We sell hobby cameras and want a foldable camera quadcopter for travellers who film their own trips.
It should go in a jacket pocket or day bag and fall in the lightest class of drone rules.

1. Volume is 50,000 a year. Factory cost is to be no more than US$70, one battery included.
2. Take-off mass is under 250 g. Anything used only for carrying may come off and doesn't count.
3. Folded, it fits 160 x 105 x 60 mm with its propellers on. It opens by hand, without tools.
4. It flies 20 minutes on a full battery. The user can swap the battery, and charges it through USB-C (socket mouth 8.4 x 2.6 mm).
5. Full thrust is at least 1.6 times its weight.
6. It takes a steady 2K picture. The pilot aims from the horizon to straight down, and the horizon stays level while the drone leans 20 degrees forward or sideways.
7. It takes off from flat, hard ground and survives landings at five times its weight.
8. It records on microSD cards (15 x 11 x 1 mm), sends its picture to a phone by 5.8 GHz Wi-Fi, and flies from our existing 2.4 GHz remote control.
9. It holds its position outdoors, and indoors over a floor.
10. It works in dry weather from 0 to 40 °C, also while standing switched on.
11. The camera is protected in the bag.

We are a consumer-electronics maker with our own assembly and test lines. Our regular suppliers cover circuit boards, sheet metal, machining, castings, composites, plastics, extrusions, rubber, springs and finishing.

**Design reasoning**

## What 250 g and a pocket leave

At 249 g the drone weighs 2.44 N, so each rotor hovers at 0.61 N and needs 0.98 N for the thrust asked. A landing at five times the weight is 12 N, of which I give each front leg a quarter, 3 N.

Two limits pull against each other. Slow, large rotors save power, but the folded box is only 160 x 105 x 60 mm. I settle on 127 mm rotors about 248 mm apart on the diagonal. The main choices, sized at the limits:

| Choice | Option | Result |
|---|---|---|
| Stowed arms | One level, side by side | 43 mm hull + 4 pods of 19 mm = 119 mm wide: too wide |
| | One level, end to end | 83 + 77 mm arms, plus pods and roots = 192 mm: too long |
| | **Two levels, overlapping** | 142 x 94 mm |
| Propellers | One piece | Stands 54 mm out past the tail, 196 mm in all: too long |
| | **Two hinged blades** | Lie along the arms |
| Camera | Fixed, steadied by software | Can't be aimed from horizon to straight down |
| | Three motors | A third adds 2.8 g: 251.8 g |
| | **Two motors, roll and tilt** | 249 g |
| Cells of 33 g | One | 5.9 Wh / 35 W = 10 min, and little more for the 33 g saved |
| | Three | 282 g |
| | **Two** | 11.8 Wh / 35 W = 20 min |

## Two storeys of arms

The front arms hinge high at the head and fold back. The rear arms hinge 18.5 mm lower at the tail and fold forward under them. All swing 125 degrees about vertical pins. The price is an order of use: front arms open first, then rear. The rear rotors also lean 6 degrees, and their tips pass only about 14 mm above the ground, which flat ground allows.

Between the arms the hull is a narrow waist. The battery lies in its upper half, the main board hangs under the deck, and the video module sits in the belly. The camera hangs in the nose.

## Arms that stay where they are put

A rotor's peak reaction is 10.8 mN·m, and it must not fold its own arm. An over-centre cam would hold well, but costs more at each of four hinges. The cost aim rules it out. Instead a 3 mm ball in the arm's root drops past the edge of a steel plate at each end of the swing. The spring gives 14 N and the ball leans on the edge at 44 degrees: 14 N x 0.98 x 4.2 mm = 58 mN·m, five times the reaction. Moulded stops end the swing, and the hinges carry the lift. The same spring presses the root on a nylon washer and takes up its play.

Each arm is a channel closed by a bonded cover, so that it resists twist as a box. Should all 12 N of a landing hit one rear pod, I estimate 27 MPa at the arm's root and 30 in its hinge pin, against a yield of 52 MPa for PC-ABS. That is still to be tested.

## Rotors and battery

Bought 1503 outrunners of 2,500 rpm per volt drive the blades directly. Hover takes about 5.9 mN·m against 7 rated. Full thrust, 1.1 N, takes 10.7 against 10.8 peak, too close for an estimate, so it has to be measured. Four motors at 3 A draw 12 A, and the whole drone under 14 A, within the 15 A of the battery's XT30 connector.

The pack slides in from the tail and closes the body with its own end. A sprung latch holds it. Two lugs on its nose stop it 4.5 mm short if it goes in upside down. The sleeve is 16.5 mm high inside at its tightest for a 15 mm stack, so the cells can swell by about a tenth.

## A level horizon

The camera tilts in a fork, and the fork rolls on a motor at its back. Measured from the hull, tilt runs from 30 degrees up to 100 down, and roll 25 degrees each way. The mount stands on four silicone isolators. I estimate its resonance at 60 Hz, while the rotors hover at 8,700 / 60 = 145 Hz. A smoked guard snaps over the camera for the bag and comes off for flight.

A satellite receiver under the roof holds position outdoors. A small camera looking down through the belly does so over a floor.

## Heat, leads and antennas

The video module makes 2 W. A finned aluminium sink carries this out through a window in the belly: 2 W / (0.0026 m² x 15 W/m²K) = about 51 K above still air, if that air moves freely between the fins.

Three leads from each motor run inside the arm and leave through a window in its root, with a slack loop at the hinge. The four signal sockets on the main board have 2, 4, 5 and 6 ways, so no lead fits a neighbour's. The control antenna stands in the left front leg, and the Wi-Fi antenna lies on the belly's floor.

## What 50,000 a year asks of the pieces

At this volume moulds pay for themselves. A carbon-tube arm would need a root, pod and leg bonded on; a moulded front arm has all three in one shot.

| Pieces | Material | Process | What it asks |
|---|---|---|---|
| Shells, arms, arm covers | PC-ABS | Moulded, painted | Walls mostly 1 to 1.5 mm, about 1° draft; main shut-off edges lean 3° |
| Fork, gimbal mount, camera shells, grille, battery latch, power button | PC-ABS | Moulded | Fork and camera split through their axes |
| Battery case, cap, cell holder | Flame-retardant PC-ABS | Moulded | Long tapered core for the case |
| Blades | PA6-GF30 | Moulded | At least 0.85 mm thick at mid-chord |
| Guard, lenses | PC | Moulded | Ears that spring over catches |
| Camera and floor-camera windows | PC | Die-cut | Flat film |
| Detent plates | 301 spring steel | Stamped, tumbled | No burr under the ball |
| Heat sink | 6063-T6 | Extruded, sawn, drilled | One constant section |
| Isolators | Silicone | Moulded | Tails that draw the heads through |
| Circuit boards | FR4 | Etched, reflowed | Main board's sockets face the belly |

Motors, cells, camera, radio and receiver modules, bearings, balls and screws are bought.

## Built on its back

The top shell lies in a nest with its hinge pins up. Front arms and washers drop over the pins, then the hull goes on and is screwed down. The main board, rear arms and belly follow. The video leads are long enough to plug in with the belly beside the hull. Blades, battery and guard come last.

A blade changes with one screw. Four screws free the belly, and the rear arms with it. The motor screws sit inside the bonded arms, so a dead motor means a new arm. I accept that for the stiffness.

## Against the brief

| Need | Verdict |
|---|---|
| 1. Volume, cost | Processes suit 50,000. The US$70 isn't shown: parts, assembly and tests still have to be priced; moulded arms, ball detents and two gimbal motors serve it |
| 2. Under 250 g | To be tested: 249 g estimated, so a weighed prototype must decide. With the 5.5 g guard left on it is over |
| 3. Folded size, by hand | Met: 142 x 94 x 53 mm, with the blades laid along the arms; about 1.5 N at its pod opens an arm |
| 4. 20 minutes; swap, USB-C | Flight time missed in use: 20 min empties the pack, about 16 with a fifth in reserve. The cells must hold 2 Ah each at the same size and 33 g: 14.8 Wh x 0.8 / 35 W = 20 min, if a hover test confirms the 35 W. Such cells have to be found, able to feed four motors at full thrust, and may cost more. Swap met by one latch; USB-C met, with a 9.2 x 3.4 mm opening for its socket |
| 5. Thrust 1.6 | To be tested: 4.4 / 2.44 = 1.8 by estimate |
| 6. Picture | Travel met: 30° forward, 25° sideways, against 20° asked. The sensor gives 2560 x 1440; whether the encoder records that is to be tested. Straight down is lost once the nose rises over 10°, and yaw isn't steadied. With the drone leaning 20° forward, the nearest blade tips pass 37 mm beside the lens and 54 mm ahead of it, 34° off its axis. A 110° lens sees 51° to each side and would show them; I take one of 70° across the corners, which sees 31°, at the price of a smaller view. Steadiness to be tested |
| 7. Take-off, landing | Take-off clearance met: blade tips pass 14 mm above flat ground. Landing to be tested, also with all 12 N on one front leg, for which its arm and hinge still have to be worked out |
| 8. Card, radio | Card slot met, 12 x 1.8 mm, though a card stands nearly 3 mm out of the belly's side. Radio tracks still need matching on a prototype, and the Wi-Fi link testing. Flying from the existing remote control isn't shown: its protocol has to be asked of the buyer |
| 9. Position hold | To be tested |
| 10. 0 to 40 °C | Missed for now: at the full 2 W, even with free air between its fins, the sink would reach 91 °C standing on a hot day, and burn a hand that lifts the drone by its belly. So whenever the rotors stand, the video module throttles itself, to nothing if need be, to hold the sink under 60 °C, which a hand bears on metal for a few seconds. In free air that leaves it 20 K x 0.0026 x 15 = 0.8 W; how much less so close to the ground, and whether it still sends a picture at that, has to be tested. If it can't, the sink must grow or the module draw less. At 0 °C the cells give less, so flight there needs a test too |
| 11. Camera in the bag | Cover provided; its snaps are to be tested |

Two more weak spots are mine. The blades are thick toward their tips, which costs some efficiency; the hover test must show whether the 35 W still holds. They also have 0.1 mm of play on their pivots, so they rock at rest until the spin straightens them. Some chips' pin numbers must be checked against their data sheets before boards are ordered.

The model below still has cells of 1.6 Ah. I won't release it until the fuller ones are found, and the sink stays cool enough to touch with the picture still running.

design.py (build123d, millimetres) builds the pieces and their assembly, and ends with product, the parts list, where each made piece names the folder of its shop programs. Its other words: bodies: what moves as one, the first standing still; joins: how the copies of a body hold; joints: a tree, each at 0 in the pose drawn; after: joints that move first; holds_by: the pair that keeps a setting, or hand, or load; loose: taken away before the rest moves; stops: copies that meet at the end of a range; followers: pushed along until they touch; springs: their two ends; cables: drawn only; order: each copy with the way it comes from, and how far; show: about six seconds of the product at work; comes_out: pulls right out; bends: pressed aside as the other moves; yearly: how many are made in a year; spec: the ratings, loads, sizes and flows of such a product; aside: pushed off its place meanwhile; drives: what moves each axis; tools: tool points with their payload; balances: it walks, flies, swims or balances. Part 1 of 3:

FILE: design.py
"""X runs to the drone's left, y aft from the nose, z up from the floor."""

import math
from functools import cache
from types import SimpleNamespace

from build123d import *


# Mouldings
WALL, THIN, STOUT, DRAFT, SLIGHT, GAP = 1.1, 1.0, 1.2, 1.0, 0.8, 0.1
SHUT, COVE = 3, 0.5  # the lean of edges along which the mould's halves shut on each other, and the radius between walls
# Thread-forming screws 1.7
PILOT, LONG_PILOT, CLEAR, HEAD_ROOM, BOSS, TUBE = 1.4, 1.5, 1.9, 3.5, 3.7, 5.5

# Levels of the three shells
SEAM, HEAD_FLOOR, LIP, EAR_TOP, DECK, BELLY_SEAM, BELLY = 31, 29, 26.7, 26.5, 25.8, 20.6, 3
# Plans, as the left half's corners (x, y, radius)
WAIST, CHEST, TAIL = 21.4, 40.5, 134.5
NOSE = [(0, 1.4, 110), (15.6, 2.2, 12), (34.1, 22.6, 26), (34.9, 60, 7)]
STERN = [(WAIST, 128, 14), (19.6, TAIL, 2)]
WING_END = 74.8
# Roof stations: y, ridge z, depth of the centre panel, its crown, crease x, crease z, wing z at ROOF_EDGE
ROOF = [(0, 42.8, 0.3, 0.2, 17.5, 42.3, 40.2), (20, 45.1, 0.6, 0.6, 21.3, 43.7, 41.5), (40, 46.5, 0.8, 0.8, 24.3, 44, 42.6), (60, 47.3, 0.8, 0.8, 26.3, 43.9, 42.7),
        (80, 47.8, 0.8, 0.8, 27.6, 43.6, 42.4), (100, 48.1, 0.7, 0.7, 28.2, 43.2, 42), (120, 48.3, 0.6, 0.5, 28.5, 42.8, 41.6), (140, 48.2, 0.4, 0.3, 28.6, 42.2, 41)]
PANEL, RIDGE, ROOF_EDGE = 14.7, 16, 38
ON_PANEL, ON_FLANK = (0.04, 0.12, 0.3, 0.5, 0.7, 0.88, 0.96), ((0.3,), (0.1, 0.3, 0.6, 0.9), (0.1, 0.5, 1))  # the places on panel, step, shoulder and wing that the smooth inside follows
SCOOP, SCOOP_FLOOR = [(0, 103.8, 0), (11.8, 103.8, 4), (13.2, 130, 7)], 47.1
FIN_PITCH, FIN_FROM, FIN_TO, FIN_R, FIN_Z = 7.2, 89, 130, 1.9, 46.2
# Grille slot and light lens, seen from the front (x, z)
SLOT_TOP = [(29.1, 39.8, 0), (17, 38.4, 40)]
CHEEK = [(17, SEAM, 0), (24.6, 32.1, 0), (29.4, 35, 0)]
LIP_HALF, LIP_SLOPE = 12.1, 2.4
LENS = [(17, 33.1, 0), (23.3, 33.2, 0), (27.4, 36.8, 0), (25.4, 36.8, 0), (22.6, 35.2, 0), (17.8, 34.6, 0)]
GRILLE_SET, GRILLE_HALF, GRILLE_TOP = 1.2, 29.6, 40.4
STUD_PITCH, STUD_ROW, STUD_HIGH, STUD_Z = 3.4, 1.25, 0.8, 32.4

# Arm hinges
ROOT_R, ROOT_H, PIN, BORE, HINGE_BOSS, SWING = 6.5, 6.8, 4, 4.14, 5.9, 125
NECK_OUT, NECK_IN, SHOULDER = 6.2, -2.4, 15.5
NECK_WALL, NECK_RIB, NECK_END = 1.5, (0.7, 2.1), 22
# At each stop the ball leans on an edge of the steel plate, at 44 degrees and with 14 N: it presses the arm on its stop with 58 mN m, five times the rotor's peak reaction.
# Greased, the arm breaks away at about 120 mN m, and drags with 25 mN m between the stops, so that its motor can't turn it.
DETENT_R, DETENT_BALL, DETENT_EDGE, POCKET, POCKET_FLOOR = 4.2, 3, 1.05, 3.1, 0.55
MOUTH, MOUTH_LAND = 2.8, 0.2  # the pocket's mouth is narrower than the ball, and keeps it
DETENT_SPRING = SimpleNamespace(outer=3, wire=0.55, coils=3.5, free=4.9, fitted=4.12)
PLATE_T, PLATE_HUB, PLATE_R, PLATE_HOLE, PLATE_PEG, PEG_R = 0.7, 2.95, 5.5, 4.15, 1.8, 4.3
# The spring presses each root on a nylon washer M4 that lies round the pin's end; all runs in silicone grease
RING_BORE, RING_SEAT, RING_GAP = 4.3, 9, 0.8
# Arms, from the root's underside: beam levels at the shoulder, its faces at the pod, and the pod
FRONT = SimpleNamespace(hinge=(29.2, 50.5, 32.2), way=1, under=-2.5, top_out=8.6, top_in=10.6, far_out=4, far_in=-5.2, pod=(2.8, 83), pod_under=1.2, pod_top=8.8, cant=0)
REAR = SimpleNamespace(hinge=(27.5, 120, 13.7), way=-1, under=-2.7, top_out=6.9, top_in=7.2, far_out=6, far_in=-2.4, pod=(6, 76.4), pod_under=-8.5, pod_top=-1.4, cant=6)
POD_R, SEAT_DEPTH, CLIP_ROOM = 9.6, 1.6, 3
COVER_SCREWS, COVER_RISE, COVER_RIB = (27, 55), 2.5, 8
LEG_TOP, LEG_FOOT, PAD = [(-3.4, 0, 1.6), (4.4, 0, 2.4), (4.4, 8.4, 1.6), (-3.4, 8.4, 1.6)], [(-3, 3, 1.5), (2, 3, 2), (2, 8, 1.5), (-3, 8, 1.5)], 0.5
# Ears of the rear hinges, from the hinge's axis
UPPER_EAR = [(-11, -13.5, 0), (5.7, -5.2, 6), (5.5, 9.6, 1.8), (2, 11.4, 2), (-11, 11.4, 0)]
LOWER_EAR = [(-11, -12.4, 0), (6.4, -5, 6.3), (6.4, 4, 8), (1.6, 12.6, 1.8), (-11, 12.6, 0)]
EAR_UNDER = 10.5
STOP_BOX, STOP_CORE = [(-4, 6.3, 0), (-2.9, 4.9, 0), (6.5, 11.5, 0), (6.5, 13, 0), (-4, 13, 0)], [(-2.8, 7.6, 0), (2.5, 11.3, 0), (-2.8, 11.3, 0)]

# Rotor motors 1503: levels from the base's underside
BELL_R, BELL_UNDER, BELL_TOP, BASE_R, MOTOR_BOLTS, BLADE_PIVOT = 9.2, 2.2, 9.5, 8, 6, 5.7
BOLT_ANGLES, SPARE_BOLT, LEAD_HOLE, LEAD_BORE, BEARING_LEVELS, PAD_DEEP = (0, 180, 270), 90, (-4.1, -4.1), 3.2, (0.6, 4.4), 2.6
HUB_D, HUB_H, SHOULDER_D, SHOULDER_H, BLADE_THREAD = 5.8, 4.3, 2.6, 3.2, 2.1
# Blade stations: radius from the pivot, leading edge (across, z), trailing edge (across, z), thickness
BLADE = [(1.4, -2.2, 2.2, 1.9, 1.1, 1.6), (5.6, -4.5, 3.2, 3.8, 0.7, 1.4), (9.6, -5.1, 3.6, 6.4, 0.2, 1.2), (13.6, -4.8, 3.4, 8.3, -0.4, 1.1), (17.6, -4.5, 3.2, 9.1, -0.8, 1.05),
         (21.6, -4.1, 3, 9.4, -0.9, 1), (25.6, -3.7, 2.8, 9.5, -0.85, 1), (29.6, -3.3, 2.55, 9.4, -0.75, 1), (33.6, -2.85, 2.3, 9.2, -0.65, 0.95), (37.6, -2.4, 2.05, 8.95, -0.55, 0.95),
         (41.6, -1.9, 1.8, 8.55, -0.45, 0.95), (45.6, -1.4, 1.6, 8.05, -0.25, 0.95), (49.6, -0.9, 1.4, 7.4, -0.05, 0.9), (53.6, -0.4, 1.2, 6.65, 0.15, 0.9), (57.6, 0.1, 1, 5.7, 0.4, 0.85)]
# The aerofoil: places along the chord with their share of the thickness, and the lands of its edges; between them it keeps the 0.8 that the melt needs
AEROFOIL, BLADE_LANDS = ((0.05, 0.85), (0.15, 0.98), (0.45, 1), (0.8, 0.97), (0.91, 0.82)), (0.3, 0.2)
BLADE_CAMBER, BLADE_FORWARD, BLADE_BACK = 0.04, 135, 105
REAR_TUCK = {1: 7.5, -1: 2.5}  # how far the folded rear blades lie toward the hull: outer, inner

# Gimbal and camera
TILT_Y, GIMBAL_Z = 17.2, 12.3
CAMERA_HALF, CAMERA_HIGH, CAMERA_FACE, CAMERA_BACK, LENS_X = 12.4, 7.3, 9.6, 8.4, -5
WINDOW, WINDOW_T = (22.6, 11.2, 1.8), 0.5
CAMERA_SCREWS, SENSOR_Y = [(2.6, -2.9), (7.4, 2.9)], 1.4
FORK_IN, FORK_OUT, FORK_R, FORK_EDGE, BRIDGE, FORK_BACK = 12.8, 21, 6.4, 1.6, 9.2, 14
TILT_UP, TILT_DOWN, ROLL = 30, 100, 25  # from the hull: the lens stays level while the drone flies nose down
FORK_SCREW, LEAD_X, LEAD_NOTCH, BELL_GAP = (18.1, 11.1), 8.6, (1.7, 1.1), 0.3
DRIVE_R, DRIVE_L, DRIVE_BOLTS, DRIVE_HUB, DRIVE_FLATS = 5, 5.7, 3, 4, 3
TRUNNION, TILT_BEARING, BEARING_X = 5, (8, 2.5), 14.2
MOUNT_Z, ISOLATORS, ISOLATOR_NECK, ISOLATOR_WAIST = 33.1, [(11, 15), (11, 27)], 2.6, 1.4
ISOLATOR_HEAD, ISOLATOR_TAIL = (4, 1.2), (1.6, 3)  # across and long
MOUNT_Y = TILT_Y + FORK_BACK + 0.2 + DRIVE_L
GUARD_HALF, GUARD_FRONT, GUARD_UNDER, GUARD_BACK, BAY_HALF, BAY_FRONT, BAY_UNDER, GUARD_WALL = 23.3, 9, 4, 33.4, 14, 5.9, 3.2, 1.3
# Each ear springs 0.85 over its catch, with 1.4 N: the guard goes on with 2.5 N and comes off with about 9
CATCH_Y, CATCH_OUT, CATCH_HOLD, BARB_TOP, LEDGE_FROM, GUARD_STOP = 42.6, 1, 55, 27.3, 36.4, 18.6

# Battery, 2 x 753070 cells
# The sleeve leaves the 15 mm stack 16.5 at its nose and 17.1 at its middle to swell in
PACK_FRONT, PACK_Z, PACK_HALF, PACK_HIGH, PACK_WALL, PACK_DRAFT, PACK_LEAD = 57.4, 35.7, 17.05, 9.8, 0.9, 0.5, 1
FLANGE_Y, CAP_DEPTH, CELL, CUSHION_Y = TAIL + GAP, 7.5, (30, 70, 7.5), 121
KEY_LUG, LUG_LONG, GRIP = (10.5, 5.5, 8), 5, (8, 8, 11.4)  # the nose lugs' x and their levels over the pack's middle; half width, depth and top of the finger recess
CAP = [(0, 8.6, 0), (14.5, 8.6, 4), (19.4, 26, 20), (19.2, 44.6, 3), (16.6, 46.6, 2), (0, 47.6, 80)]
LATCH_HALF, LATCH_TOP, LATCH_FOOT, LATCH_TRAVEL, LATCH_Y = 6.7, 48.5, 43.8, 1.2, 138.3
LATCH_CATCH, LATCH_RAMP, LATCH_LEG, LEG_END = 0.7, 25, (5.4, 2.6), 36.5  # with its legs the latch is guided over 10 mm
LATCH_SPRING = SimpleNamespace(outer=2.6, wire=0.4, coils=7, free=6.9, fitted=6)
PACK_BOARD_Y, PACK_BOARD, XT30_Z, USB_Z = FLANGE_Y + THIN + 0.3, [(12, 11, 1), (17.7, 27, 1), (17.7, 39, 1)], 16.4, 32.5
PACK_PINS, CELL_PADS = [(-10, 18), (10, 18)], {"plus": (-6.5, 35), "middle": (-1.5, 35), "minus": (3.5, 35)}

# Boards, modules and screws
BOARD_T, MAIN_Z, MAIN_BOARD = 1, 20, (16.5, 50.5, 130)  # the board ends at the XT30's mouth, clear of the shoulder of the pack's socket
MAIN_HOLES = [(13.3, 54), (13.3, 127.5)]
FRONT_SOCKET, REAR_SOCKET, POWER_KEY, XT30_Y = (9.6, 63), (9.6, 108.5), (0, 111), 117
SIGNAL_SOCKETS = {"gimbal": (5.3, 53.9), "satellite": (-4.8, 53.9), "lights": (0, 60), "video": (0, 65.7)}
SIGNAL_WAYS = {"gimbal": 5, "satellite": 6, "lights": 2, "video": 4}  # no two alike, so that each lead fits its own socket only
COAX_SOCKET, ANTENNA_AT, ANTENNA, LEG_ANTENNA = (0, 105.5), (0, 121), (15, 5, 0.3), (2, 28)
GIMBAL_BOARD, GIMBAL_BOARD_Z, GIMBAL_HOLES = (15.5, 11, 32), 36.7, [(-11.5, 21), (11.5, 21)]
GIMBAL_SOCKETS, SENSOR_SOCKET = {"roll": -9.6, "link": 0, "tilt": 9.6}, (-6.3, 29.6)
LIGHT_AT, LIGHT_TURN, LIGHT_BOARD = (20.3, 16.8), 48, (12, 7)
GPS_Y, GPS_Z, GPS_HOLE = 46.5, 40.4, 12.5
VIDEO_Y, VIDEO_Z, VIDEO_HOLES, FLOW_Y = 87, 7.6, (12.5, 12.5), 62
# The video module's 2 W leave by 26 cm2 of black fins in the open air: about 50 K in still air, and 20 K under the rotors' wash.
# While the rotors stand, which the main board tells it by the serial line, the module throttles itself to hold the sink under 60 degrees C
SPREADER, SPREADER_T, SINK_FINS, SINK_PITCH, SINK_TIP = (31, 31), 0.9, 6, 3.5, 2
INLETS, OUTLETS, VENT = ((0, 11.5, 14.5), 42, 46.5), ((10.5, 13.5), 106, 120), 1.4
NOSE_SCREW, NOSE_SEAT, TAIL_SCREW, CHEST_SCREW, WIRE_HOLE = (27.5, 29), 32.1, (19, 126), (6.5, 45.5), (14.8, 47)
FEET, FOOT_D = [(12.8, 56), (12.8, 126.5)], 6
DECK_WINDOWS, DECK_WINDOW, THICK_SIDES = (60, 80, 100), (9, 17), (81.5, TAIL_SCREW[1] - 1.4)
KEY_D, KEY_FACE, KEY_TRAVEL, KEY_GAP = 9, BELLY - 0.2, 0.25, 0.15

CUT = Mode.SUBTRACT
SIDES = (1, -1)


def tan(degrees):
    return math.tan(math.radians(degrees))


def polar(r, degrees):
    return r * math.cos(math.radians(degrees)), r * math.sin(math.radians(degrees))


def whole(half):
    """A symmetric list of corners from its half."""
    return half + [(-x, y, r) for x, y, r in reversed(half) if x]


def rect(x0, x1, y0, y1, r=0):
    return [(x0, y0, r), (x1, y0, r), (x1, y1, r), (x0, y1, r)]


def both(solid):
    """A feature and its twin on the other side."""
    return [solid, solid.mirror(Plane.YZ)]


def outline(corners, inset=0.0, z=0.0):
    """Lines and arcs through corners (x, y, radius), set in by inset."""
    spots = [Vector(x, y, z) for x, y, _ in corners]
    hand = math.copysign(1, sum(a.cross(b).Z for a, b in zip(spots, spots[1:] + spots[:1])))
    bends = []
    for before, here, after, (_, _, r) in zip(spots[-1:] + spots, spots, spots[1:] + spots[:1], corners):
        a, b = (here - before).normalized(), (after - here).normalized()
        turn = math.atan2(a.cross(b).Z, a.dot(b))
        if abs(turn) < 1e-9:
            continue
        left = Vector(-a.Y - b.Y, a.X + b.X).normalized()
        corner = here + left * (hand * inset / math.cos(turn / 2))
        r = r and max(r - inset * math.copysign(1, hand * turn), 0.2)
        reach = r * abs(math.tan(turn / 2))
        bends.append((corner - a * reach, corner + left * math.copysign(r / math.cos(turn / 2) - r, turn), corner + b * reach, r))
    edges = []
    for (start, middle, end, r), following in zip(bends, bends[1:] + bends[:1]):
        edges += [Edge.make_three_point_arc(start, middle, end)] if r else []
        edges.append(Edge.make_line(end, following[0]))
    return Wire(edges)


def prism(corners, z0, z1, inset=0.0, draft=DRAFT, on=Plane.XY):
    """An extrusion that narrows from z0 to z1 by its draft; a negative draft widens it."""
    if not draft:
        return on * Solid.extrude(Face(outline(corners, inset, z0)), (0, 0, z1 - z0))
    return on * Solid.make_loft([outline(corners, inset, z0), outline(corners, inset + abs(z1 - z0) * tan(draft), z1)], ruled=True)


def along_y(corners, y0, y1, inset=0.0, draft=0.0):
    """Corners are (x, z, radius)."""
    return prism(corners, -y0, -y1, inset, draft, Plane.XZ)


def along_x(corners, x0, x1, inset=0.0, draft=0.0):
    """Corners are (y, z, radius)."""
    return prism(corners, x0, x1, inset, draft, Plane.YZ)


def block(x0, x1, y0, y1, z0, z1):
    return Solid.make_box(abs(x1 - x0), abs(y1 - y0), abs(z1 - z0), Plane((min(x0, x1), min(y0, y1), min(z0, z1))))


def rod(start, end, d, draft=0.0):
    """A round bar of diameter d at its start, which narrows by its draft; a negative draft widens it."""
    way = Vector(end) - Vector(start)
    plane = Plane(start, z_dir=way)
    return Solid.make_cone(d / 2, d / 2 - way.length * tan(draft), way.length, plane) if draft else Solid.make_cylinder(d / 2, way.length, plane)


def peg(at, d, z0, z1, draft=0.0):
    return rod((at[0], at[1], z0), (at[0], at[1], z1), d, draft)


def under(plane, lift=0.0):
    """All that lies under a plane."""
    return plane * block(-200, 200, -200, 200, -100, lift)


def softened(solid, r, axis=Axis.Z, end=0):
    """The solid with the edges of one end rounded."""
    return solid.fillet(r, solid.faces().sort_by(axis)[end].edges())


def rim_at(solid, z):
    """The edges that lie level at z."""
    return [edge for edge in solid.edges() if all(abs((edge @ t).Z - z) < 0.01 for t in (0, 0.5, 1))]


def coved(corners, inset):
    """The corners, round enough to keep a radius so far inside."""
    return [(x, y, max(r, inset + COVE + 0.2)) for x, y, r in corners]


def hollow(corners, floor, mouth, inset, draft=SLIGHT, r=COVE):
    """The room inside walls so thick: it widens from its floor to its mouth, and its corners are round."""
    room = prism(coved(corners, inset), floor, mouth, inset, -draft)
    return room.fillet(r, rim_at(room, floor))


def pilot_hole(at, mouth, depth, d=PILOT):
    """The hole for a thread-forming screw, with its lead-in; depth is signed along z."""
    way = math.copysign(1, depth)
    return [peg(at, d, mouth, mouth + depth, SLIGHT), peg(at, d + 0.5, mouth, mouth + way * 0.3, 45)]


def screw_way(at, outside, seat):
    """A counterbore from the outside to the head's seat, and the clearance hole on from there."""
    return [peg(at, HEAD_ROOM, seat, outside, -SLIGHT), peg(at, CLEAR, seat, seat + math.copysign(WALL + 0.1, seat - outside))]


# ---------------------------------------------------------------- hinge seats, shared by the shells

def at_hinge(arm, feature):
    """A feature drawn for the left arm's hinge, arm along +y, at that hinge on both sides."""
    return both(Pos(arm.hinge) * (feature if arm.way > 0 else feature.mirror(Plane.XZ)))


def hinge_plan(arm, corners):
    return [(arm.hinge[0] + x, arm.hinge[1] + y, r) for x, y, r in corners]


def swing_room(floor, mouth, spare=0.0, lean=SHUT):
    """The notch that an arm swings in. Its two ends are the stops: they meet the arm at the notch's floor, and lean away toward its mouth."""
    def opened(x, y):
        spot = Vector(x, y).rotate(Axis.Z, -SWING)
        return spot.X, spot.Y, 0
    stop, inset = NECK_OUT + 0.03, floor * tan(SLIGHT) - spare
    corners = [(NECK_IN - 0.03, 30, 0), (NECK_IN - 0.03, 0, 0), opened(0, 0.1), opened(stop, 0.1), opened(stop, 30), (30, 30, 0)]
    return prism(corners, floor, mouth, inset, -lean).fuse(peg((0, 0), 2 * (ROOT_R + 0.3 - inset), floor, mouth, -SLIGHT))


PLATE_Z, PEG_ANGLE = ROOT_H + GAP, -SWING / 2
DETENT_LIFT = DETENT_BALL / 2 - math.sqrt(DETENT_BALL ** 2 / 4 - DETENT_EDGE ** 2)


def ring_seat(arm):
    """The level that the pin's end is screwed down on."""
    return arm.hinge[2] - RING_GAP


def hinge_pin(top, cored):
    """The pin that an arm turns on, with its screw as a steel core; the spoked ring that backs the detent plate, and the peg that clocks it."""
    back, at = PLATE_Z + PLATE_T, polar(PEG_R, PEG_ANGLE)
    pin = peg((0, 0), PIN, -RING_GAP, top, -SLIGHT)
    pin = pin.chamfer(0.3, None, pin.edges().filter_by(GeomType.CIRCLE).sort_by(Axis.Z)[:1]).cut(*pilot_hole((0, 0), -RING_GAP, cored, LONG_PILOT))
    backing = peg((0, 0), 2 * DETENT_R + THIN, back, top, -SLIGHT) - peg((0, 0), 2 * DETENT_R - THIN, back, top, SLIGHT)
    spokes = [prism(rect(PIN / 2 - 0.4, DETENT_R, -0.6, 0.6), back, top, 0, -SLIGHT).rotate(Axis.Z, 180 - SWING + a) for a in (0, 90, 180, 240)]
    return [pin, backing, *spokes, peg(at, PLATE_PEG, PLATE_Z + 0.05, top, -SLIGHT)]


def make_detent_plate():
    """The ball rides on the sector, and drops past one of its edges at each stop. The tail lies along +x."""
    with BuildPart() as plate:
        with BuildSketch():
            Circle(PLATE_R)
            for s in SIDES:
                with Locations(Rot(0, 0, s * (180 - SWING / 2)) * Pos(0, s * DETENT_EDGE)):
                    Rectangle(4 * PLATE_R, 2 * PLATE_R, align=(Align.CENTER, Align.MAX if s > 0 else Align.MIN), mode=CUT)
            Circle(PLATE_HUB)
            with Locations((PEG_R / 2, 0)):
                SlotCenterToCenter(PEG_R, 2 * PLATE_PEG)
            Circle(PLATE_HOLE / 2, mode=CUT)
            with Locations((PEG_R, 0)):
                Circle((PLATE_PEG + GAP) / 2, mode=CUT)
        extrude(amount=PLATE_T)
    return plate.part


def make_friction_ring():
    with BuildPart() as washer:
        add(ring(RING_SEAT, RING_BORE, 0, RING_GAP))
    return washer.part


# ---------------------------------------------------------------- top shell

TOP_PLAN = whole(NOSE + [(WAIST, WING_END, 10)] + STERN)
HEAD_PLAN = whole(NOSE + [(WAIST - 0.8, WING_END + 0.9, 0)])
WAIST_PLAN = whole([(WAIST, CHEST, 1.5)] + STERN)


@cache
def roof(drop=0.0, smooth=False):
    """All under the top's surface: sunk centre panel, two ridges, shoulders and wings; smooth: with its creases blended."""
    sections = []
    for y, ridge, sunk, crown, crease_x, crease_z, wing in ROOF:
        def spot(x, z):
            return Vector(x, y, z - drop)
        skin = [Edge.make_three_point_arc(spot(-PANEL, ridge - sunk), spot(0, ridge - sunk + crown), spot(PANEL, ridge - sunk))]
        for s in SIDES:
            bulge = spot(s * (RIDGE + crease_x) / 2, (ridge + crease_z) / 2 + 0.1 * (ridge - crease_z))
            skin += [Edge.make_line(spot(s * PANEL, ridge - sunk), spot(s * RIDGE, ridge)), Edge.make_three_point_arc(spot(s * RIDGE, ridge), bulge, spot(s * crease_x, crease_z)),
                     Edge.make_line(spot(s * crease_x, crease_z), spot(s * ROOF_EDGE, wing))]
        if smooth:
            spots = [edge @ t for edge, shares in zip(skin, (ON_PANEL, *ON_FLANK, *ON_FLANK)) for t in shares]
            skin = [Edge.make_spline(sorted(spots, key=lambda p: p.X), parameters=list(range(len(spots))))]
        box = Wire.make_polygon([spot(-ROOF_EDGE, wing), spot(-ROOF_EDGE, 20), spot(ROOF_EDGE, 20), spot(ROOF_EDGE, wing)], close=False)
        sections.append(Wire([*skin, *box.edges()]))
    return Solid.make_loft(sections)


def under_scoop(depth):
    return prism(whole(SCOOP), SCOOP_FLOOR - depth, 50, -depth / 2, -40)


@cache
def top_body(depth=0.0):
    """The top shell's outside, or a body that lies so deep inside it."""
    body = prism(TOP_PLAN, SEAM - bool(depth), 50, depth) & roof(depth)
    return body - under_scoop(depth) if depth else body


def top_room():
    """The room inside. Its roof runs with a radius into the walls, the tail's screw bosses, the ribs behind the folded arms' stops, and the rings that back the detent plates."""
    low, back, ceiling = SEAM - 1, PLATE_Z + PLATE_T, roof(WALL, smooth=True)
    rib = prism(rect(-11, 5, 16, 17.3, 0.6), low - FRONT.hinge[2], 15, 0, -SLIGHT)
    backing, bore = peg((0, 0), 2 * DETENT_R + THIN, back, 15, -SLIGHT), peg((0, 0), 2 * DETENT_R - THIN, back, 15, SLIGHT)
    room = (prism(TOP_PLAN, low, 50, WALL) & ceiling).cut(*at_hinge(FRONT, rib), *at_hinge(FRONT, backing), *both(peg(TAIL_SCREW, BOSS - 0.2, low, 50, -SLIGHT)))
    rooms = []
    for part in (room.solid(), *((cut & ceiling).solid() for cut in at_hinge(FRONT, bore))):
        mouths = rim_at(part, low) + rim_at(part, FRONT.hinge[2] + back)
        rooms.append(part.fillet(COVE, [edge for edge in part.edges() if edge not in mouths]))
    return [rooms[0] - under_scoop(WALL), *rooms[1:]]


def scoop():
    """The hollow in the tail, less its three fins."""
    half = Face(Wire([Edge.make_three_point_arc((0, FIN_FROM, 0), (FIN_R, (FIN_FROM + FIN_TO) / 2, 0), (0, FIN_TO, 0)), Edge.make_line((0, FIN_TO, 0), (0, FIN_FROM, 0))]))
    fin = Solid.revolve(half, 360, Axis.Y)
    return prism(whole(SCOOP), SCOOP_FLOOR, 48.8, 0, -50).cut(*(Pos(k * FIN_PITCH, 0, FIN_Z) * fin for k in (-1, 0, 1)))


def top_notches(spare=0.0):
    """Grille slot with the cheeks' seam, the front arms' slots and the battery's mouth."""
    x, z, _ = CHEEK[-1]
    nose = along_y(whole([(41, SEAM - 2, 0), (40, z, 0), (x, z, 0)] + SLOT_TOP), -30, FRONT.hinge[1] - 5, -spare)
    half, top = PACK_HALF + 0.2, PACK_Z + PACK_HIGH + GAP
    mouth = along_y(whole([(half + (top - SEAM + 2) * tan(SHUT), SEAM - 2, 0), (half, top, 2)]), TAIL - 3, TAIL + 30, -spare)
    return [nose, mouth, *at_hinge(FRONT, swing_room(ROOT_H + GAP + spare, -3, spare))]


def pack_side(y):
    """How far the battery's taper sets its faces in at y."""
    return (FLANGE_Y - y) * tan(PACK_DRAFT)


def make_top_shell():
    with BuildPart() as shell:
        add(top_body())
        add(top_room(), mode=CUT)
        add([scoop(), *top_notches()], mode=CUT)
        add([hole for way in pilot_hole(TAIL_SCREW, SEAM, 8) for hole in both(way)], mode=CUT)
        # Buttresses behind the open arms' stops, strutted to the nose screws; ties from the hinge pins to them and to the ribs
        buttress = prism(rect(NECK_OUT - 0.5, NECK_OUT + 1.6, 6.2, 16), CHEEK[-1][1] + GAP - FRONT.hinge[2], 15, 0, -SLIGHT).rotate(Axis.Z, -SWING)
        ties = [prism(rect(DETENT_R - 0.2, reach, -0.6, 0.6), PLATE_Z + PLATE_T, 15, 0, -SLIGHT).rotate(Axis.Z, a) for reach, a in ((9.6, 274), (9.6, 295), (9.6, 55), (16.6, 100))]
        strut = prism([(0.5, -9, 0), (1.7, -9.5, 0), (-0.8, -20, 0), (-2.1, -19.7, 0)], CHEEK[-1][1] + GAP - FRONT.hinge[2], 15, 0, -SLIGHT)
        add([feature & top_body(WALL / 2) for feature in at_hinge(FRONT, strut)])
        fillet(shell.edges(Select.NEW), COVE - 0.2)
        add([(feature & top_body(WALL / 2)).cut(*top_notches()) for feature in at_hinge(FRONT, buttress)])
        # Bosses, hinge pins, battery guides, and the pegs that keep grille and light boards
        guide = along_x([(y, PACK_Z + PACK_HIGH - pack_side(y) + 0.2, 0) for y in (62, 100)] + [(101, 49, 0), (57, 49, 0)], 8, 8 + THIN)
        inside = [*both(peg(NOSE_SCREW, BOSS, NOSE_SEAT, 50, -SLIGHT).cut(*pilot_hole(NOSE_SCREW, NOSE_SEAT, 9.6))),
                  *both(peg((GPS_HOLE, GPS_Y), BOSS, GPS_Z, 50, -SLIGHT).cut(*pilot_hole((GPS_HOLE, GPS_Y), GPS_Z, 4.8))),
                  *both(guide), *both(peg((9, 5.4), 1.8, GRILLE_TOP - 2, 50, -SLIGHT)), *both(peg(LIGHT_AT, 2, HEAD_FLOOR + WALL + LIGHT_BOARD[1] + 0.2, 50, -SLIGHT))]
        pin, _, *spokes = hinge_pin(15, 10.7)
        for feature in (pin, *spokes, *ties):
            inside += at_hinge(FRONT, feature)
        add([feature & top_body(WALL / 2) for feature in inside])
    return shell.part


# ---------------------------------------------------------------- hull

def lip_profile(spare=0.0):
    return whole([(LIP_HALF + spare, LIP - spare, 0), (LIP_HALF + LIP_SLOPE + spare, HEAD_FLOOR - spare, 0), (40, HEAD_FLOOR - spare, 0), (40, 45, 0)])


def light_place(s):
    """A light board, its parts toward the lens."""
    return Pos(s * LIGHT_AT[0], LIGHT_AT[1], HEAD_FLOOR + WALL + LIGHT_BOARD[1] / 2) * Rot(0, 0, s * LIGHT_TURN) * Rot(90, 0, 0) * Pos(0, 0, -BOARD_T / 2)


def tail_notch(z0, z1, spare=0.0):
    """The battery plug's way through the tail, in the belly cover."""
    return along_y(whole([(6.2, z0, 1), (6.2 + (z1 - z0) * tan(SHUT), z1, 0)]), TAIL - 4, TAIL + 30, -spare)


def isolator_holes(mouth, way):
    """Through a wall, with a lead-in on the side that the heads come from."""
    return [hole for at in ISOLATORS for cut in (peg(at, ISOLATOR_NECK, mouth, mouth + 2 * way), peg(at, ISOLATOR_NECK + 0.6, mouth, mouth + 0.4 * way, 45)) for hole in both(cut)]


def make_hull():
    floor, ear = HEAD_FLOOR + WALL, hinge_plan(REAR, UPPER_EAR)
    with BuildPart() as hull:
        # Head floor with the lip over the camera, waist, and the rear hinges' upper ears; floor and ears run into the waist with a radius
        add(prism(HEAD_PLAN, SEAM, LIP - 1) & along_y(lip_profile(), -1, 90))
        add([hollow(HEAD_PLAN, HEAD_FLOOR, LIP - 1, WALL + 0.1, DRAFT) & block(-20, 20, 0, 20, 20, 30), block(-20, 20, 15, 90, 20, HEAD_FLOOR)], mode=CUT)
        add([prism(WAIST_PLAN, EAR_TOP, SEAM, -0.05, SLIGHT), prism(WAIST_PLAN, EAR_TOP, BELLY_SEAM, -0.05, SLIGHT)])
        fillet([edge for edge in rim_at(hull.part, HEAD_FLOOR) if edge.center().Y > CHEST - 1 and all(abs((edge @ t).X) < WAIST + GAP for t in (0, 1))], COVE)
        add(both(prism(ear, EAR_TOP - 0.9, BELLY_SEAM, 0, SLIGHT)) + both(prism(ear, EAR_TOP - 0.9, EAR_TOP, 0, 45)))
        ends = hull.edges(Select.NEW)
        fillet(ends + [edge for edge in rim_at(hull.part, EAR_TOP) if abs(edge.center().X) < WAIST + GAP and ear[0][1] < edge.center().Y < ear[-1][1]], COVE)
        add([hollow(HEAD_PLAN, floor, SEAM + 1, WALL, DRAFT, COVE - 0.2), hollow(WAIST_PLAN, DECK, SEAM + 1, WALL) - block(-WAIST, WAIST, *THICK_SIDES, DECK - 1, SEAM + 2)], mode=CUT)
        # The side walls are thicker where the rear hinges bend them
        add(hollow(rect(-WAIST, WAIST, THICK_SIDES[0] - 5, THICK_SIDES[1] + 5), DECK, SEAM + 1, WALL + 0.95), mode=CUT)
        pocket = (prism(ear, EAR_TOP - WALL, BELLY_SEAM - 1, WALL + 0.15, -SLIGHT) - block(0, WAIST, 0, 200, DECK - WALL, SEAM)).solid()
        add([hollow(WAIST_PLAN, DECK - WALL, BELLY_SEAM - 1, WALL), *both(pocket.fillet(COVE, rim_at(pocket, EAR_TOP - WALL)))], mode=CUT)
        add(block(-PACK_HALF - 0.3, PACK_HALF + 0.3, TAIL - 3, TAIL + 1, DECK, SEAM + 1), mode=CUT)
        # Cheeks between grille and front arms; their ends stop the open arms
        band = prism(HEAD_PLAN, SEAM, 36) - prism(HEAD_PLAN, SEAM, 36, WALL, -SLIGHT)
        profile = CHEEK[:-1] + [(CHEEK[-1][0], CHEEK[-1][1] - 0.05, 0), (40, CHEEK[-1][1] - 0.05, 0), (40, SEAM, 0)]
        add(both((band & along_y(profile, 0, FRONT.hinge[1] - 5)) - at_hinge(FRONT, swing_room(8, -3, lean=SLIGHT))[0]))
        # Hinge seats and screw bosses
        for at, d, seat in ((FRONT.hinge, RING_SEAT, ring_seat(FRONT)), (NOSE_SCREW, TUBE + 0.3, NOSE_SEAT)):
            add(both(peg(at, d, floor, seat, DRAFT)))
            add([hole for way in screw_way(at, HEAD_FLOOR - 1, seat - THIN) for hole in both(way)], mode=CUT)
        add(both(peg(TAIL_SCREW, BOSS, DECK, SEAM, SLIGHT)))
        add(both(peg(TAIL_SCREW, CLEAR, DECK - WALL, SEAM, -SLIGHT)), mode=CUT)
        for feature in hinge_pin(EAR_TOP - WALL / 2 - REAR.hinge[2], 12.3):
            add(at_hinge(REAR, feature))
        for at, foot in [(CHEST_SCREW, BELLY_SEAM - 2)] + [(hole, MAIN_Z) for hole in MAIN_HOLES]:
            add(both(peg(at, BOSS, foot, DECK - WALL / 2, -SLIGHT).cut(*pilot_hole(at, foot, DECK - WALL - foot))))
        # Battery rails, ribs that centre the pack before its plug meets, and a wall that takes it in a crash and stops its lugs if it is upside down
        rail = [(y, PACK_Z - PACK_HIGH + pack_side(y) - 0.05, 0) for y in (PACK_FRONT + 1, 120)] + [(120, DECK - 0.3, 0), (PACK_FRONT + 1, DECK - 0.3, 0)]
        add(both(along_x(rail, 10, 10 + THIN)))
        add(prism(rect(-KEY_LUG[0] - 2.5, KEY_LUG[0] + 2.5, PACK_FRONT - 0.5 - WALL, PACK_FRONT - 0.5), DECK, SEAM, 0, SLIGHT))
        fillet(hull.edges(Select.LAST).group_by(Axis.Z)[0], COVE - 0.2)
        for y in (66, 88, 110):
            add(both(prism(rect(PACK_HALF - pack_side(y) + GAP, WAIST - WALL / 2, y, y + WALL), DECK, SEAM, 0, SLIGHT)))
        # Tabs that locate top shell and belly
        for y in (82, 104):
            tab = rect(WAIST - WALL - 1.3, WAIST - WALL - 0.15, y, y + 4)
            add(both(prism(tab, DECK, SEAM + 1.5, 0, SLIGHT)) + both(prism(tab, DECK - WALL, BELLY_SEAM - 1.5, 0, SLIGHT)))
            add(both(prism(rect(WAIST - WALL - 0.6, WAIST - WALL / 2, y + 0.3, y + 3.7), DECK, SEAM, 0, SLIGHT)) + both(prism(rect(WAIST - WALL - 0.6, WAIST - WALL / 2, y + 0.3, y + 3.7), DECK - WALL, BELLY_SEAM, 0, SLIGHT)))
        # Pegs behind the grille, and slotted posts for the light boards
        add(both(peg((6, 5.15), 1.8, floor, floor + 4, SLIGHT)) + both(peg((27.5, 21.3), 1.8, floor, floor + 4, SLIGHT)))
        post = prism(rect(LIGHT_BOARD[0] / 2 - 0.8, LIGHT_BOARD[0] / 2 + 1.1, -1.55, 1.55), floor, floor + 3) - block(0, LIGHT_BOARD[0] / 2 + GAP, -0.55, 0.55, floor, 40)
        for end in (0, 180):
            add(both(Pos(LIGHT_AT) * post.rotate(Axis.Z, LIGHT_TURN + end)))
        # Openings for gimbal and leads, and windows under the pack that save weight
        add([prism(rect(-DECK_WINDOW[0], DECK_WINDOW[0], y, y + DECK_WINDOW[1], 2), DECK - WALL - GAP, DECK + GAP) for y in DECK_WINDOWS], mode=CUT)
        add([prism(rect(-12, 12, 31, CHEST - 0.6, 2), HEAD_FLOOR - 1, floor + 1), *isolator_holes(floor, -1)], mode=CUT)
        add(both(prism(rect(WIRE_HOLE[0] - 4.6, WIRE_HOLE[0] + 4.6, WIRE_HOLE[1] - 4.4, WIRE_HOLE[1] + 4.4, 2), DECK - WALL - 0.1, DECK + 0.1)), mode=CUT)
        # The guard's catches, and the rails that keep it off the gimbal
        tip, root = WAIST + CATCH_OUT, WAIST - 0.5
        add(both(prism([(root, CATCH_Y - 1.7, 0), (tip, CATCH_Y - 0.5, 0), (tip, CATCH_Y, 0), (root, CATCH_Y + (tip - root) / tan(CATCH_HOLD), 0)], HEAD_FLOOR, BELLY_SEAM, 0, SLIGHT)))
        side = GUARD_HALF - GUARD_WALL - GAP
        add(both(prism([(side - WALL, 14, 0), (side - 0.6, 14, 0), (side, 16, 0), (side, 28, 0), (side - WALL, 28, 0)], HEAD_FLOOR, BARB_TOP + 0.3, 0, SLIGHT)))
    return hull.part


# ---------------------------------------------------------------- belly cover

def belly_body(depth=0.0):
    """The tub with the rear hinges' lower ears, or the room so deep inside it."""
    top = BELLY_SEAM + bool(depth)
    across = along_y(whole([(WAIST + 0.5, BELLY, 6), (WAIST + 0.5, 30, 0)]), 30, 140, depth)
    lengthwise = along_x([(CHEST - 2, 30, 0), (CHEST - 2, 13, 0), (CHEST + 7, BELLY, 6), (TAIL - 2, BELLY, 4), (TAIL + 2, 9, 0), (TAIL + 2, 30, 0)], -30, 30, depth)
    # A recess in the tail lets a finger hook the battery's flange
    recess = prism(rect(-GRIP[0], GRIP[0], TAIL - GRIP[1], TAIL + 12, 4), GRIP[2] + depth, 0, -depth, -2)
    ear = prism(hinge_plan(REAR, LOWER_EAR), top, EAR_UNDER + depth, depth)
    with BuildPart() as body:
        add(prism(coved(WAIST_PLAN, depth), top, 0, depth) & across & lengthwise)
        if depth == WALL:
            fillet([edge for edge in body.edges() if edge.center().Y < CHEST + 10 and BELLY + WALL + GAP < edge.center().Z < 12], COVE)
        add(softened(recess, COVE + depth, end=-1), mode=CUT)
        if depth == WALL:
            fillet(body.edges(Select.NEW), COVE)
        add(both(softened(ear, COVE) if depth == WALL else ear))
        if not depth:
            fillet(body.edges(Select.NEW), COVE)
    return body.part.solid()


def belly_notches(spare=0.0):
    room = swing_room(-GAP - spare, 12, spare)
    return [*at_hinge(REAR, room), tail_notch(XT30_Z - 3.2, BELLY_SEAM + 2, spare)]


CARD_SLOT = rect(VIDEO_Y - 6, VIDEO_Y + 6, VIDEO_Z + SPREADER_T + 1.8, VIDEO_Z + SPREADER_T + 3.6, 0.5)  # microSD, 11 x 1


def vents(slots, top):
    """Slots along y, which the core forms."""
    xs, y0, y1 = slots
    return [prism(rect(x - VENT / 2, x + VENT / 2, y0, y1, 0.6), BELLY - GAP, top, 0, -SLIGHT) for x in {s * x for x in xs for s in SIDES}]


def make_belly_cover():
    floor, seat = BELLY + WALL, ring_seat(REAR)
    with BuildPart() as belly:
        add(belly_body())
        add(belly_body(WALL), mode=CUT)
        # Each open arm's stop is a wall 8 long, closed to a box with the ear's back
        add([box & belly_body(WALL / 2) for box in both(prism(hinge_plan(REAR, STOP_BOX), BELLY_SEAM, EAR_UNDER + WALL / 2, 0, -SLIGHT))])
        add(both(hollow(hinge_plan(REAR, STOP_CORE), EAR_UNDER + WALL, BELLY_SEAM + 1, 0)), mode=CUT)
        add(belly_notches(), mode=CUT)
        add(both(peg(REAR.hinge, RING_SEAT, EAR_UNDER + WALL, seat, DRAFT)))
        add(both(peg(CHEST_SCREW, TUBE, BELLY_SEAM - 2, 0, -SLIGHT) & belly_body(WALL / 2)))
        for at, top in ((REAR.hinge, seat), (CHEST_SCREW, BELLY_SEAM - 2)):
            add([hole for way in screw_way(at, 2, top - THIN) for hole in both(way)], mode=CUT)
        for dy in SIDES:
            at = (VIDEO_HOLES[0], VIDEO_Y + dy * VIDEO_HOLES[1])
            add(both(peg(at, BOSS, VIDEO_Z, floor - 0.3, -SLIGHT).cut(*pilot_hole(at, VIDEO_Z, floor - VIDEO_Z - 0.3))))
        # Window for the heat spreader's fins, inlets in the chest, outlets in the tail, and the card's slot
        add(prism(rect(-SINK_FINS * SINK_PITCH / 2 + 0.8, SINK_FINS * SINK_PITCH / 2 - 0.8, VIDEO_Y - SPREADER[1] / 2 - 0.6, VIDEO_Y + SPREADER[1] / 2 + 0.6, 1), floor + 0.1, BELLY - 0.1), mode=CUT)
        add(vents(INLETS, 12) + vents(OUTLETS, floor + GAP), mode=CUT)
        add(along_x(CARD_SLOT, WAIST - 3, WAIST + 1), mode=CUT)
        # Socket and window seat of the positioning camera
        add(peg((0, FLOW_Y), 9.4, floor, floor + 2.9, DRAFT))
        add([peg((0, FLOW_Y), 7.1, floor + 0.4, floor + 3), peg((0, FLOW_Y), 4.5, BELLY, floor + 1), peg((0, FLOW_Y), 7.2, BELLY, BELLY + WINDOW_T)], mode=CUT)
        # Guide of the power button
        add(peg(POWER_KEY, KEY_D + 2.4, floor, floor + 1.5, DRAFT))
        add(peg(POWER_KEY, KEY_D + 0.3, BELLY, floor + 2), mode=CUT)
        # Ledges that carry the guard
        ledge = [(GUARD_HALF - 0.5, LEDGE_FROM, 1), (GUARD_HALF - 0.5, CATCH_Y + 3.4, 0), (WAIST - 0.6, CATCH_Y + 3.4, 0), (WAIST - 0.6, CHEST + 0.6, 0), (GUARD_STOP - 1, CHEST + 0.6, 0), (WAIST - 1, LEDGE_FROM, 0)]
        add(both(prism(ledge, BELLY_SEAM, BELLY_SEAM - WALL)))
    return belly.part


# ---------------------------------------------------------------- grille and lenses

def nose_band(outer, inner, z0, z1):
    """A wall that follows the nose, between two depths under its skin."""
    return (prism(HEAD_PLAN, z0, z1, outer, 0) - prism(HEAD_PLAN, z0, z1, inner, 0)) & block(-40, 40, 0, 26, 0, 50)


def make_grille():
    inset, foot = GRILLE_SET + 0.1, HEAD_FLOOR + WALL
    face = prism(HEAD_PLAN, 0, 50, inset, 0)
    with BuildPart() as grille:
        add(nose_band(inset, inset + THIN, 20, 50) & along_y(rect(-GRILLE_HALF, GRILLE_HALF, foot, GRILLE_TOP, 1), 26, 0))
        # Staggered rows of pyramids
        studs, w, h = [], STUD_PITCH / 2 - 0.05, STUD_ROW - 0.04
        for row in range(5):
            count = 8 + row % 2
            for k in range(count):
                x, z = (k - (count - 1) / 2) * STUD_PITCH, STUD_Z + row * STUD_ROW
                left, right = (min(spot.Y for spot, _ in face.find_intersection_points(Axis((edge, -1, z), (0, 1, 0)))) + 0.05 for edge in (x - w, x + w))
                y = (left + right) / 2
                base = Wire.make_polygon([(x - w, left, z), (x, y, z - h), (x + w, right, z), (x, y, z + h)])
                studs.append(Solid.make_loft([base, Vertex(x, y - STUD_HIGH, z)], ruled=True))
        add(studs)
        add(both(along_y(LENS, 0, 24, -0.05)), mode=CUT)
    return grille.part


def make_left_lens():
    inset = GRILLE_SET + 0.1
    flange = [(17, 31.9, 0.5), (26.4, 31.9, 0.5), (26.4, 38, 0.5), (17, 38, 0.5)]
    with BuildPart() as lens:
        add(nose_band(inset - 0.2, inset + THIN + 0.3, 20, 50) & along_y(LENS, 0, 24))
        add(nose_band(inset + THIN, inset + THIN + WALL, 20, 50) & along_y(flange, 0, 24))
    return lens.part


def make_right_lens():
    return mirrored(make_left_lens())


def mirrored(piece):
    with BuildPart() as twin:
        add(piece)
        mirror(about=Plane.YZ, mode=Mode.REPLACE)
    return twin.part


# ---------------------------------------------------------------- arms, drawn along +y from their hinge, the outer side at +x

def arm_underside(arm):
    slope = (arm.pod_under - arm.under) / (arm.pod[1] - SHOULDER)
    return Plane((0, SHOULDER, arm.under), x_dir=(1, 0, 0), z_dir=(0, -slope, 1))


def under_arm(arm, y):
    return arm.under + (arm.pod_under - arm.under) * (y - SHOULDER) / (arm.pod[1] - SHOULDER)


def motor_seat(arm):
    return Plane(Pos(*arm.pod, arm.pod_top) * Rot(-arm.cant, 0, 0) * Pos(0, 0, -SEAT_DEPTH))


def beam_face(arm, y, near, far):
    return near + (far - near) * (y - SHOULDER) / (arm.pod[1] - 5 - SHOULDER)


def cover_screws(arm):
    return [(beam_face(arm, y, NECK_IN, arm.far_in) + 3.7, y) for y in COVER_SCREWS]


def beam(arm, inset=0.0, start=1.5):
    """Neck and beam in plan, with their draft."""
    end = arm.pod[1] - 2
    plan = [(NECK_OUT, start, 0), (NECK_OUT, SHOULDER, 0), (beam_face(arm, end, NECK_OUT, arm.far_out), end, 0), (beam_face(arm, end, NECK_IN, arm.far_in), end, 0), (NECK_IN, SHOULDER + 5, 0), (NECK_IN, start, 0)]
    return prism(plan, -12, 14, inset - 12 * tan(SLIGHT), SLIGHT)


def pod(arm, inset=0.0):
    return peg(arm.pod, 2 * (POD_R - inset + 6 * tan(SLIGHT)), arm.pod_under - 3, arm.pod_top + 3, SLIGHT)


STEP = [(-12, -10, 0), (12, -10, 0), (12, SHOULDER, 0), (1, SHOULDER, 0), (-12, SHOULDER + 14, 0)]


def below_arm(arm, lift=0.0):
    """All under the arm: it steps up to the neck."""
    return under(arm_underside(arm), lift).fuse(prism(STEP, lift, -15, -lift, -SHUT)) - prism(STEP, lift, 20, -lift - 0.001, 0)


def above_arm(arm, drop=0.0):
    """All over the arm: its crowned back, which steps down to the neck."""
    end = arm.pod[1] - POD_R
    level = arm.pod_top + POD_R * tan(arm.cant) - 0.3
    sections = []
    for y in (SHOULDER - 2, arm.pod[1]):
        part = (y - SHOULDER) / (end - SHOULDER)
        out, inner = (near + (level - near) * part - drop for near in (arm.top_out, arm.top_in))
        x1, x0 = beam_face(arm, y, NECK_OUT, arm.far_out) + 0.6, beam_face(arm, y, NECK_IN, arm.far_in) - 0.6
        arc = Edge.make_three_point_arc((x0, y, inner - 0.1), ((x0 + x1) / 2, y, (out + inner) / 2 + 0.3), (x1, y, out - 0.2))
        sections.append(Wire([arc, *Wire.make_polygon([arc @ 1, (x1, y, 20), (x0, y, 20), arc @ 0], close=False).edges()]))
    return [Solid.make_loft(sections, ruled=True), prism(STEP, ROOT_H - drop, 20, -drop, -DRAFT)]


def arm_room(arm, depth=THIN):
    """The channel inside root, beam and pod, open below."""
    low, (back, step) = under(motor_seat(arm), -depth - 0.1), above_arm(arm, depth)
    channel = (beam(arm, depth, 1) - back).solid()
    rooms = [(pod(arm, depth) & low).solid(), peg((0, 0), 2 * (ROOT_R - depth * STOUT / THIN), -1, ROOT_H - depth, SLIGHT)]
    if depth == THIN:
        channel = channel.fillet(COVE, [edge for edge in channel.edges() if edge.bounding_box().min.Z > -11 and edge.bounding_box().max.Z < 13 and edge.bounding_box().size.Y > 1])
        rooms = [softened(room, COVE, end=-1) for room in rooms]
    return channel.cut(step, pod(arm, THIN - depth + 0.3) - low).fuse(*rooms)


def wire_window(spare=0.0):
    """Where the motor leads leave the root; it faces the hull's inside over the whole swing."""
    return prism([(*polar(r, a), 0) for r, a in ((4, 220), (9, 220), (9, 290), (4, 290))], -1, ROOT_H - 2.7 + spare, -spare, SHUT)


def motor_holes(arm):
    seat = motor_seat(arm)
    spots = [seat.from_local_coords((*polar(MOTOR_BOLTS, a), -WALL / 2)) for a in BOLT_ANGLES]
    return [peg((p.X, p.Y), CLEAR, p.Z - 1, p.Z + 1) for p in spots] + [Pos(seat.origin) * peg(at, d, -deep, 1) for at, d, deep in ((LEAD_HOLE, LEAD_BORE, 2), ((0, 0), 5, CLIP_ROOM))]


def leg(arm, inset=0.0):
    """The front leg, or its core; it runs up through the pod to the motor's seat."""
    knee, foot = arm.pod_under + 0.7, PAD - arm.hinge[2] + 3 * inset
    shin = Solid.make_loft([outline(LEG_TOP, inset, knee), outline(LEG_FOOT, inset, foot)], ruled=True)
    return Pos(arm.pod) * shin.fuse(prism(LEG_TOP, knee, arm.pod_top - SEAT_DEPTH + (1 if inset else -0.5), inset, -SLIGHT))

def neck_webs(arm):
    """Thicker walls and a rib, where the arm is lowest and its load greatest; the cover is bonded on their edges."""
    zone = block(-10, 10, 4.5, NECK_END, 0, 14)
    webs = [(beam(arm, THIN / 2) - beam(arm, NECK_WALL, 0)) & zone, prism(rect(*NECK_RIB, 2.4, NECK_END), 0, 14, 0, -SLIGHT)]
    return [web.cut(*above_arm(arm, THIN / 2), below_arm(arm, THIN)) for web in webs]


def arm_body(arm):
    seat = motor_seat(arm)
    with BuildPart() as body:
        add(beam(arm).cut(*above_arm(arm)))
        add(pod(arm) & under(seat, SEAT_DEPTH))
        add(below_arm(arm), mode=CUT)
        add(peg((0, 0), 2 * ROOT_R, 0, ROOT_H, SLIGHT))
        add([arm_room(arm), wire_window()], mode=CUT)
        add(neck_webs(arm))
        if arm is FRONT:
            heel = Pos(arm.pod) * prism(rect(LEG_TOP[0][0] + 0.3, LEG_TOP[1][0] - 0.3, 6, 12), 0, arm.pod_top - SEAT_DEPTH - 0.5, 0, -SLIGHT)
            add([leg(arm), (heel & pod(arm, THIN / 2)) - below_arm(arm)])
            add(leg(arm, STOUT), mode=CUT)
        # Motor seat
        add([(peg((seat.origin.X, seat.origin.Y), 2 * BASE_R + 0.4, arm.pod_top - 4, arm.pod_top + 4, -DRAFT) - under(seat)), *motor_holes(arm)], mode=CUT)
        # Hinge bore, and the detent's pocket, which is filled from below
        detent, lip = (-DETENT_R, 0), ROOT_H - MOUTH_LAND
        add([peg((0, 0), HINGE_BOSS, 0, ROOT_H - 0.5, -SLIGHT), peg(detent, POCKET + 1.9, THIN, ROOT_H - 0.5, -SLIGHT) & peg((0, 0), 2 * ROOT_R - 1, 0, ROOT_H)])
        add([peg((0, 0), BORE, 0, ROOT_H, -SLIGHT), peg((0, 0), BORE + 0.7, ROOT_H, ROOT_H - 0.4, 45)], mode=CUT)
        add([peg(detent, POCKET, lip - 0.3, 0, -SLIGHT), peg(detent, MOUTH, lip, lip - 0.3, -math.degrees(math.atan((POCKET - MOUTH) / 0.6))), peg(detent, MOUTH, lip, ROOT_H)], mode=CUT)
        # Bosses and posts for the cover
        for at in cover_screws(arm):
            foot = under_arm(arm, at[1]) + COVER_RISE
            boss = peg(at, BOSS - 0.3, foot, 14, -SLIGHT).fuse(prism(rect(at[0] - 3.2, at[0], at[1] - 0.5, at[1] + 0.5), foot, 14, 0, -SLIGHT))
            add(boss.cut(*above_arm(arm, THIN / 2), *pilot_hole(at, foot, 4.5)))
        for a in (30, 150):
            x, y = polar(POD_R - 1.5, a)
            add((peg((arm.pod[0] + x, arm.pod[1] + y), 1.8, arm.pod_under - 1, arm.pod_top, -1.5) & under(seat, -0.5)) - below_arm(arm, THIN))
    return body.part


def cover_plan(arm, inset=0.0):
    return beam(arm, THIN + GAP + inset, 1).fuse(pod(arm, THIN + GAP + inset), peg((0, 0), 2 * (ROOT_R - STOUT - GAP - inset), -1, ROOT_H, SLIGHT))


def cover_body(arm):
    """Bonded all round, it closes root, beam and pod to a box that takes the twist; while the bond sets, its screws hold it, and a clamp keeps its root flush against the detent's spring."""
    plan, detent = cover_plan(arm), (-DETENT_R, 0)
    with BuildPart() as cover:
        add((plan & below_arm(arm, THIN)) - below_arm(arm))
        # The seat of the detent's spring with its pilot, and the hole for the hinge's boss
        add(peg(detent, POCKET, 0, POCKET_FLOOR))
        add([peg(detent, POCKET + GAP, POCKET_FLOOR, 2), peg((0, 0), HINGE_BOSS + 2 * GAP, -1, 2)], mode=CUT)
        add(peg(detent, DETENT_SPRING.outer - 2 * DETENT_SPRING.wire - GAP, POCKET_FLOOR, POCKET_FLOOR + 1.5, DRAFT))
        if arm is FRONT:
            add(Pos(arm.pod) * prism([*LEG_TOP[:2], (LEG_TOP[1][0], 12, 0), (LEG_TOP[0][0], 12, 0)], -3, 6, -0.15, 0), mode=CUT)
        # A rib leads the first screw's load along the cover
        x, y = cover_screws(arm)[0]
        top = under_arm(arm, y) + COVER_RISE - 0.3
        add(prism(rect(x - STOUT / 2, x + STOUT / 2, NECK_END + 0.5, y + COVER_RIB, 0.5), top, top - 4, 0, -SLIGHT).cut(below_arm(arm, THIN / 2)))
        for at in cover_screws(arm):
            level = under_arm(arm, at[1])
            add(peg(at, TUBE - 0.3, level + COVER_RISE, level - 1, -SLIGHT).cut(below_arm(arm, THIN / 2)) & plan)
            add([peg(at, HEAD_ROOM - 0.1, level + COVER_RISE - THIN, level - 1, -SLIGHT), peg(at, CLEAR, level, level + COVER_RISE)], mode=CUT)
    return cover.part


def make_front_left_arm():
    return arm_body(FRONT)


def make_front_right_arm():
    return mirrored(arm_body(FRONT))


def make_rear_right_arm():
    return arm_body(REAR)


def make_rear_left_arm():
    return mirrored(arm_body(REAR))


def make_front_left_arm_cover():
    return cover_body(FRONT)


def make_front_right_arm_cover():
    return mirrored(cover_body(FRONT))


def make_rear_right_arm_cover():
    return cover_body(REAR)


def make_rear_left_arm_cover():
    return mirrored(cover_body(REAR))


LEG_PAD = (4, 4, 1.5)


def make_leg_pad():
    with BuildPart() as pad:
        with BuildSketch():
            RectangleRounded(*LEG_PAD)
        extrude(amount=PAD)
    return pad.part


def spring_tube(spring):
    with BuildPart() as tube:
        with BuildSketch():
            Circle(spring.outer / 2)
            Circle(spring.outer / 2 - spring.wire, mode=CUT)
        extrude(amount=spring.fitted)
    return tube.part


def make_detent_spring():
    return spring_tube(DETENT_SPRING)


def make_detent_ball():
    with BuildPart() as ball:
        Sphere(DETENT_BALL / 2)
    return ball.part


# ---------------------------------------------------------------- blades

def blade_chord(row):
    """Leading edge, highest point of the camber line and trailing edge at a station."""
    r, lead, lead_z, trail, trail_z, _ = row
    return Vector(lead, r, lead_z), Vector(0.55 * lead + 0.45 * trail, r, 0.55 * lead_z + 0.45 * trail_z + BLADE_CAMBER * (trail - lead)), Vector(trail, r, trail_z)


def make_anticlockwise_blade():
    sections = []
    for row in BLADE:
        lead, middle, trail = blade_chord(row)
        camber = Edge.make_three_point_arc(lead, middle, trail)
        thick = [(0, BLADE_LANDS[0]), *((t, share * row[-1]) for t, share in AEROFOIL), (1, BLADE_LANDS[1])]
        upper, lower = ([camber @ t + Vector(0, 0, s * d / 2) for t, d in thick] for s in SIDES)
        faces = [Edge.make_spline(spots) for spots in (upper, lower)]
        sections.append(Wire([*faces, Edge.make_line(upper[0], lower[0]), Edge.make_line(upper[-1], lower[-1])]))
    with BuildPart() as blade:
        Cylinder(HUB_D / 2, HUB_H, align=(Align.CENTER, Align.CENTER, Align.MIN))
        fillet(blade.edges().filter_by(GeomType.CIRCLE), 0.25)
        add(Solid.make_loft(sections))
        with Locations((0, 0, HUB_H)):
            CounterBoreHole((SHOULDER_D + GAP) / 2, 2.1, HUB_H - SHOULDER_H + GAP + 0.05)
    return blade.part


def make_clockwise_blade():
    return mirrored(make_anticlockwise_blade())


# ---------------------------------------------------------------- rotor motor, a bought 1503 outrunner

UP = (Align.CENTER, Align.CENTER, Align.MIN)
DOWN = (Align.CENTER, Align.CENTER, Align.MAX)
MOTOR_TAPS = [polar(MOTOR_BOLTS, a) for a in (*BOLT_ANGLES, SPARE_BOLT)]  # four M1.6 on a 12 mm circle; three are used, as a front leg stands under the fourth


def ring(outer, inner, z0, z1):
    return peg((0, 0), outer, z0, z1) - peg((0, 0), inner, z0, z1)


def make_motor_base():
    """The mounting plate, with the tube that holds the two 2 x 5 x 2.5 bearings, and the slot by which the leads go down from the winding."""
    low, high = BEARING_LEVELS
    with BuildPart() as base:
        Cylinder(BASE_R, 2, align=UP)
        Cylinder(3.2, high + 2.5, align=UP)
        add([peg((0, 0), 4.4, 0, 7), peg((0, 0), 5, 0, low + 2.5), peg((0, 0), 5, high, 7)], mode=CUT)
        add([peg(at, 1.6, 0, 2) for at in MOTOR_TAPS], mode=CUT)
        with BuildSketch():
            SlotCenterPoint((2 * LEAD_HOLE[0], 2 * LEAD_HOLE[1]), LEAD_HOLE, LEAD_BORE)
        extrude(amount=2, mode=CUT)
    return base.part


def make_motor_bearing():
    with BuildPart() as bearing:
        add(ring(5, 2.06, 0, 2.5))
    return bearing.part


def make_motor_stator():
    """Nine wound teeth, 15 across and 3 high."""
    tooth = along_x(rect(-1.3, 1.3, 2.3, 6.3, 1), 4.1, 6.7).fuse(block(3.5, 7, -0.6, 0.6, 2.8, 5.8), ring(15, 13.8, 2.8, 5.8) & block(0, 8, -2, 2, 0, 8))
    with BuildPart() as stator:
        add(ring(8, 6.4, 2.8, 5.8))
        with PolarLocations(0, 9):
            add(tooth)
    return stator.part
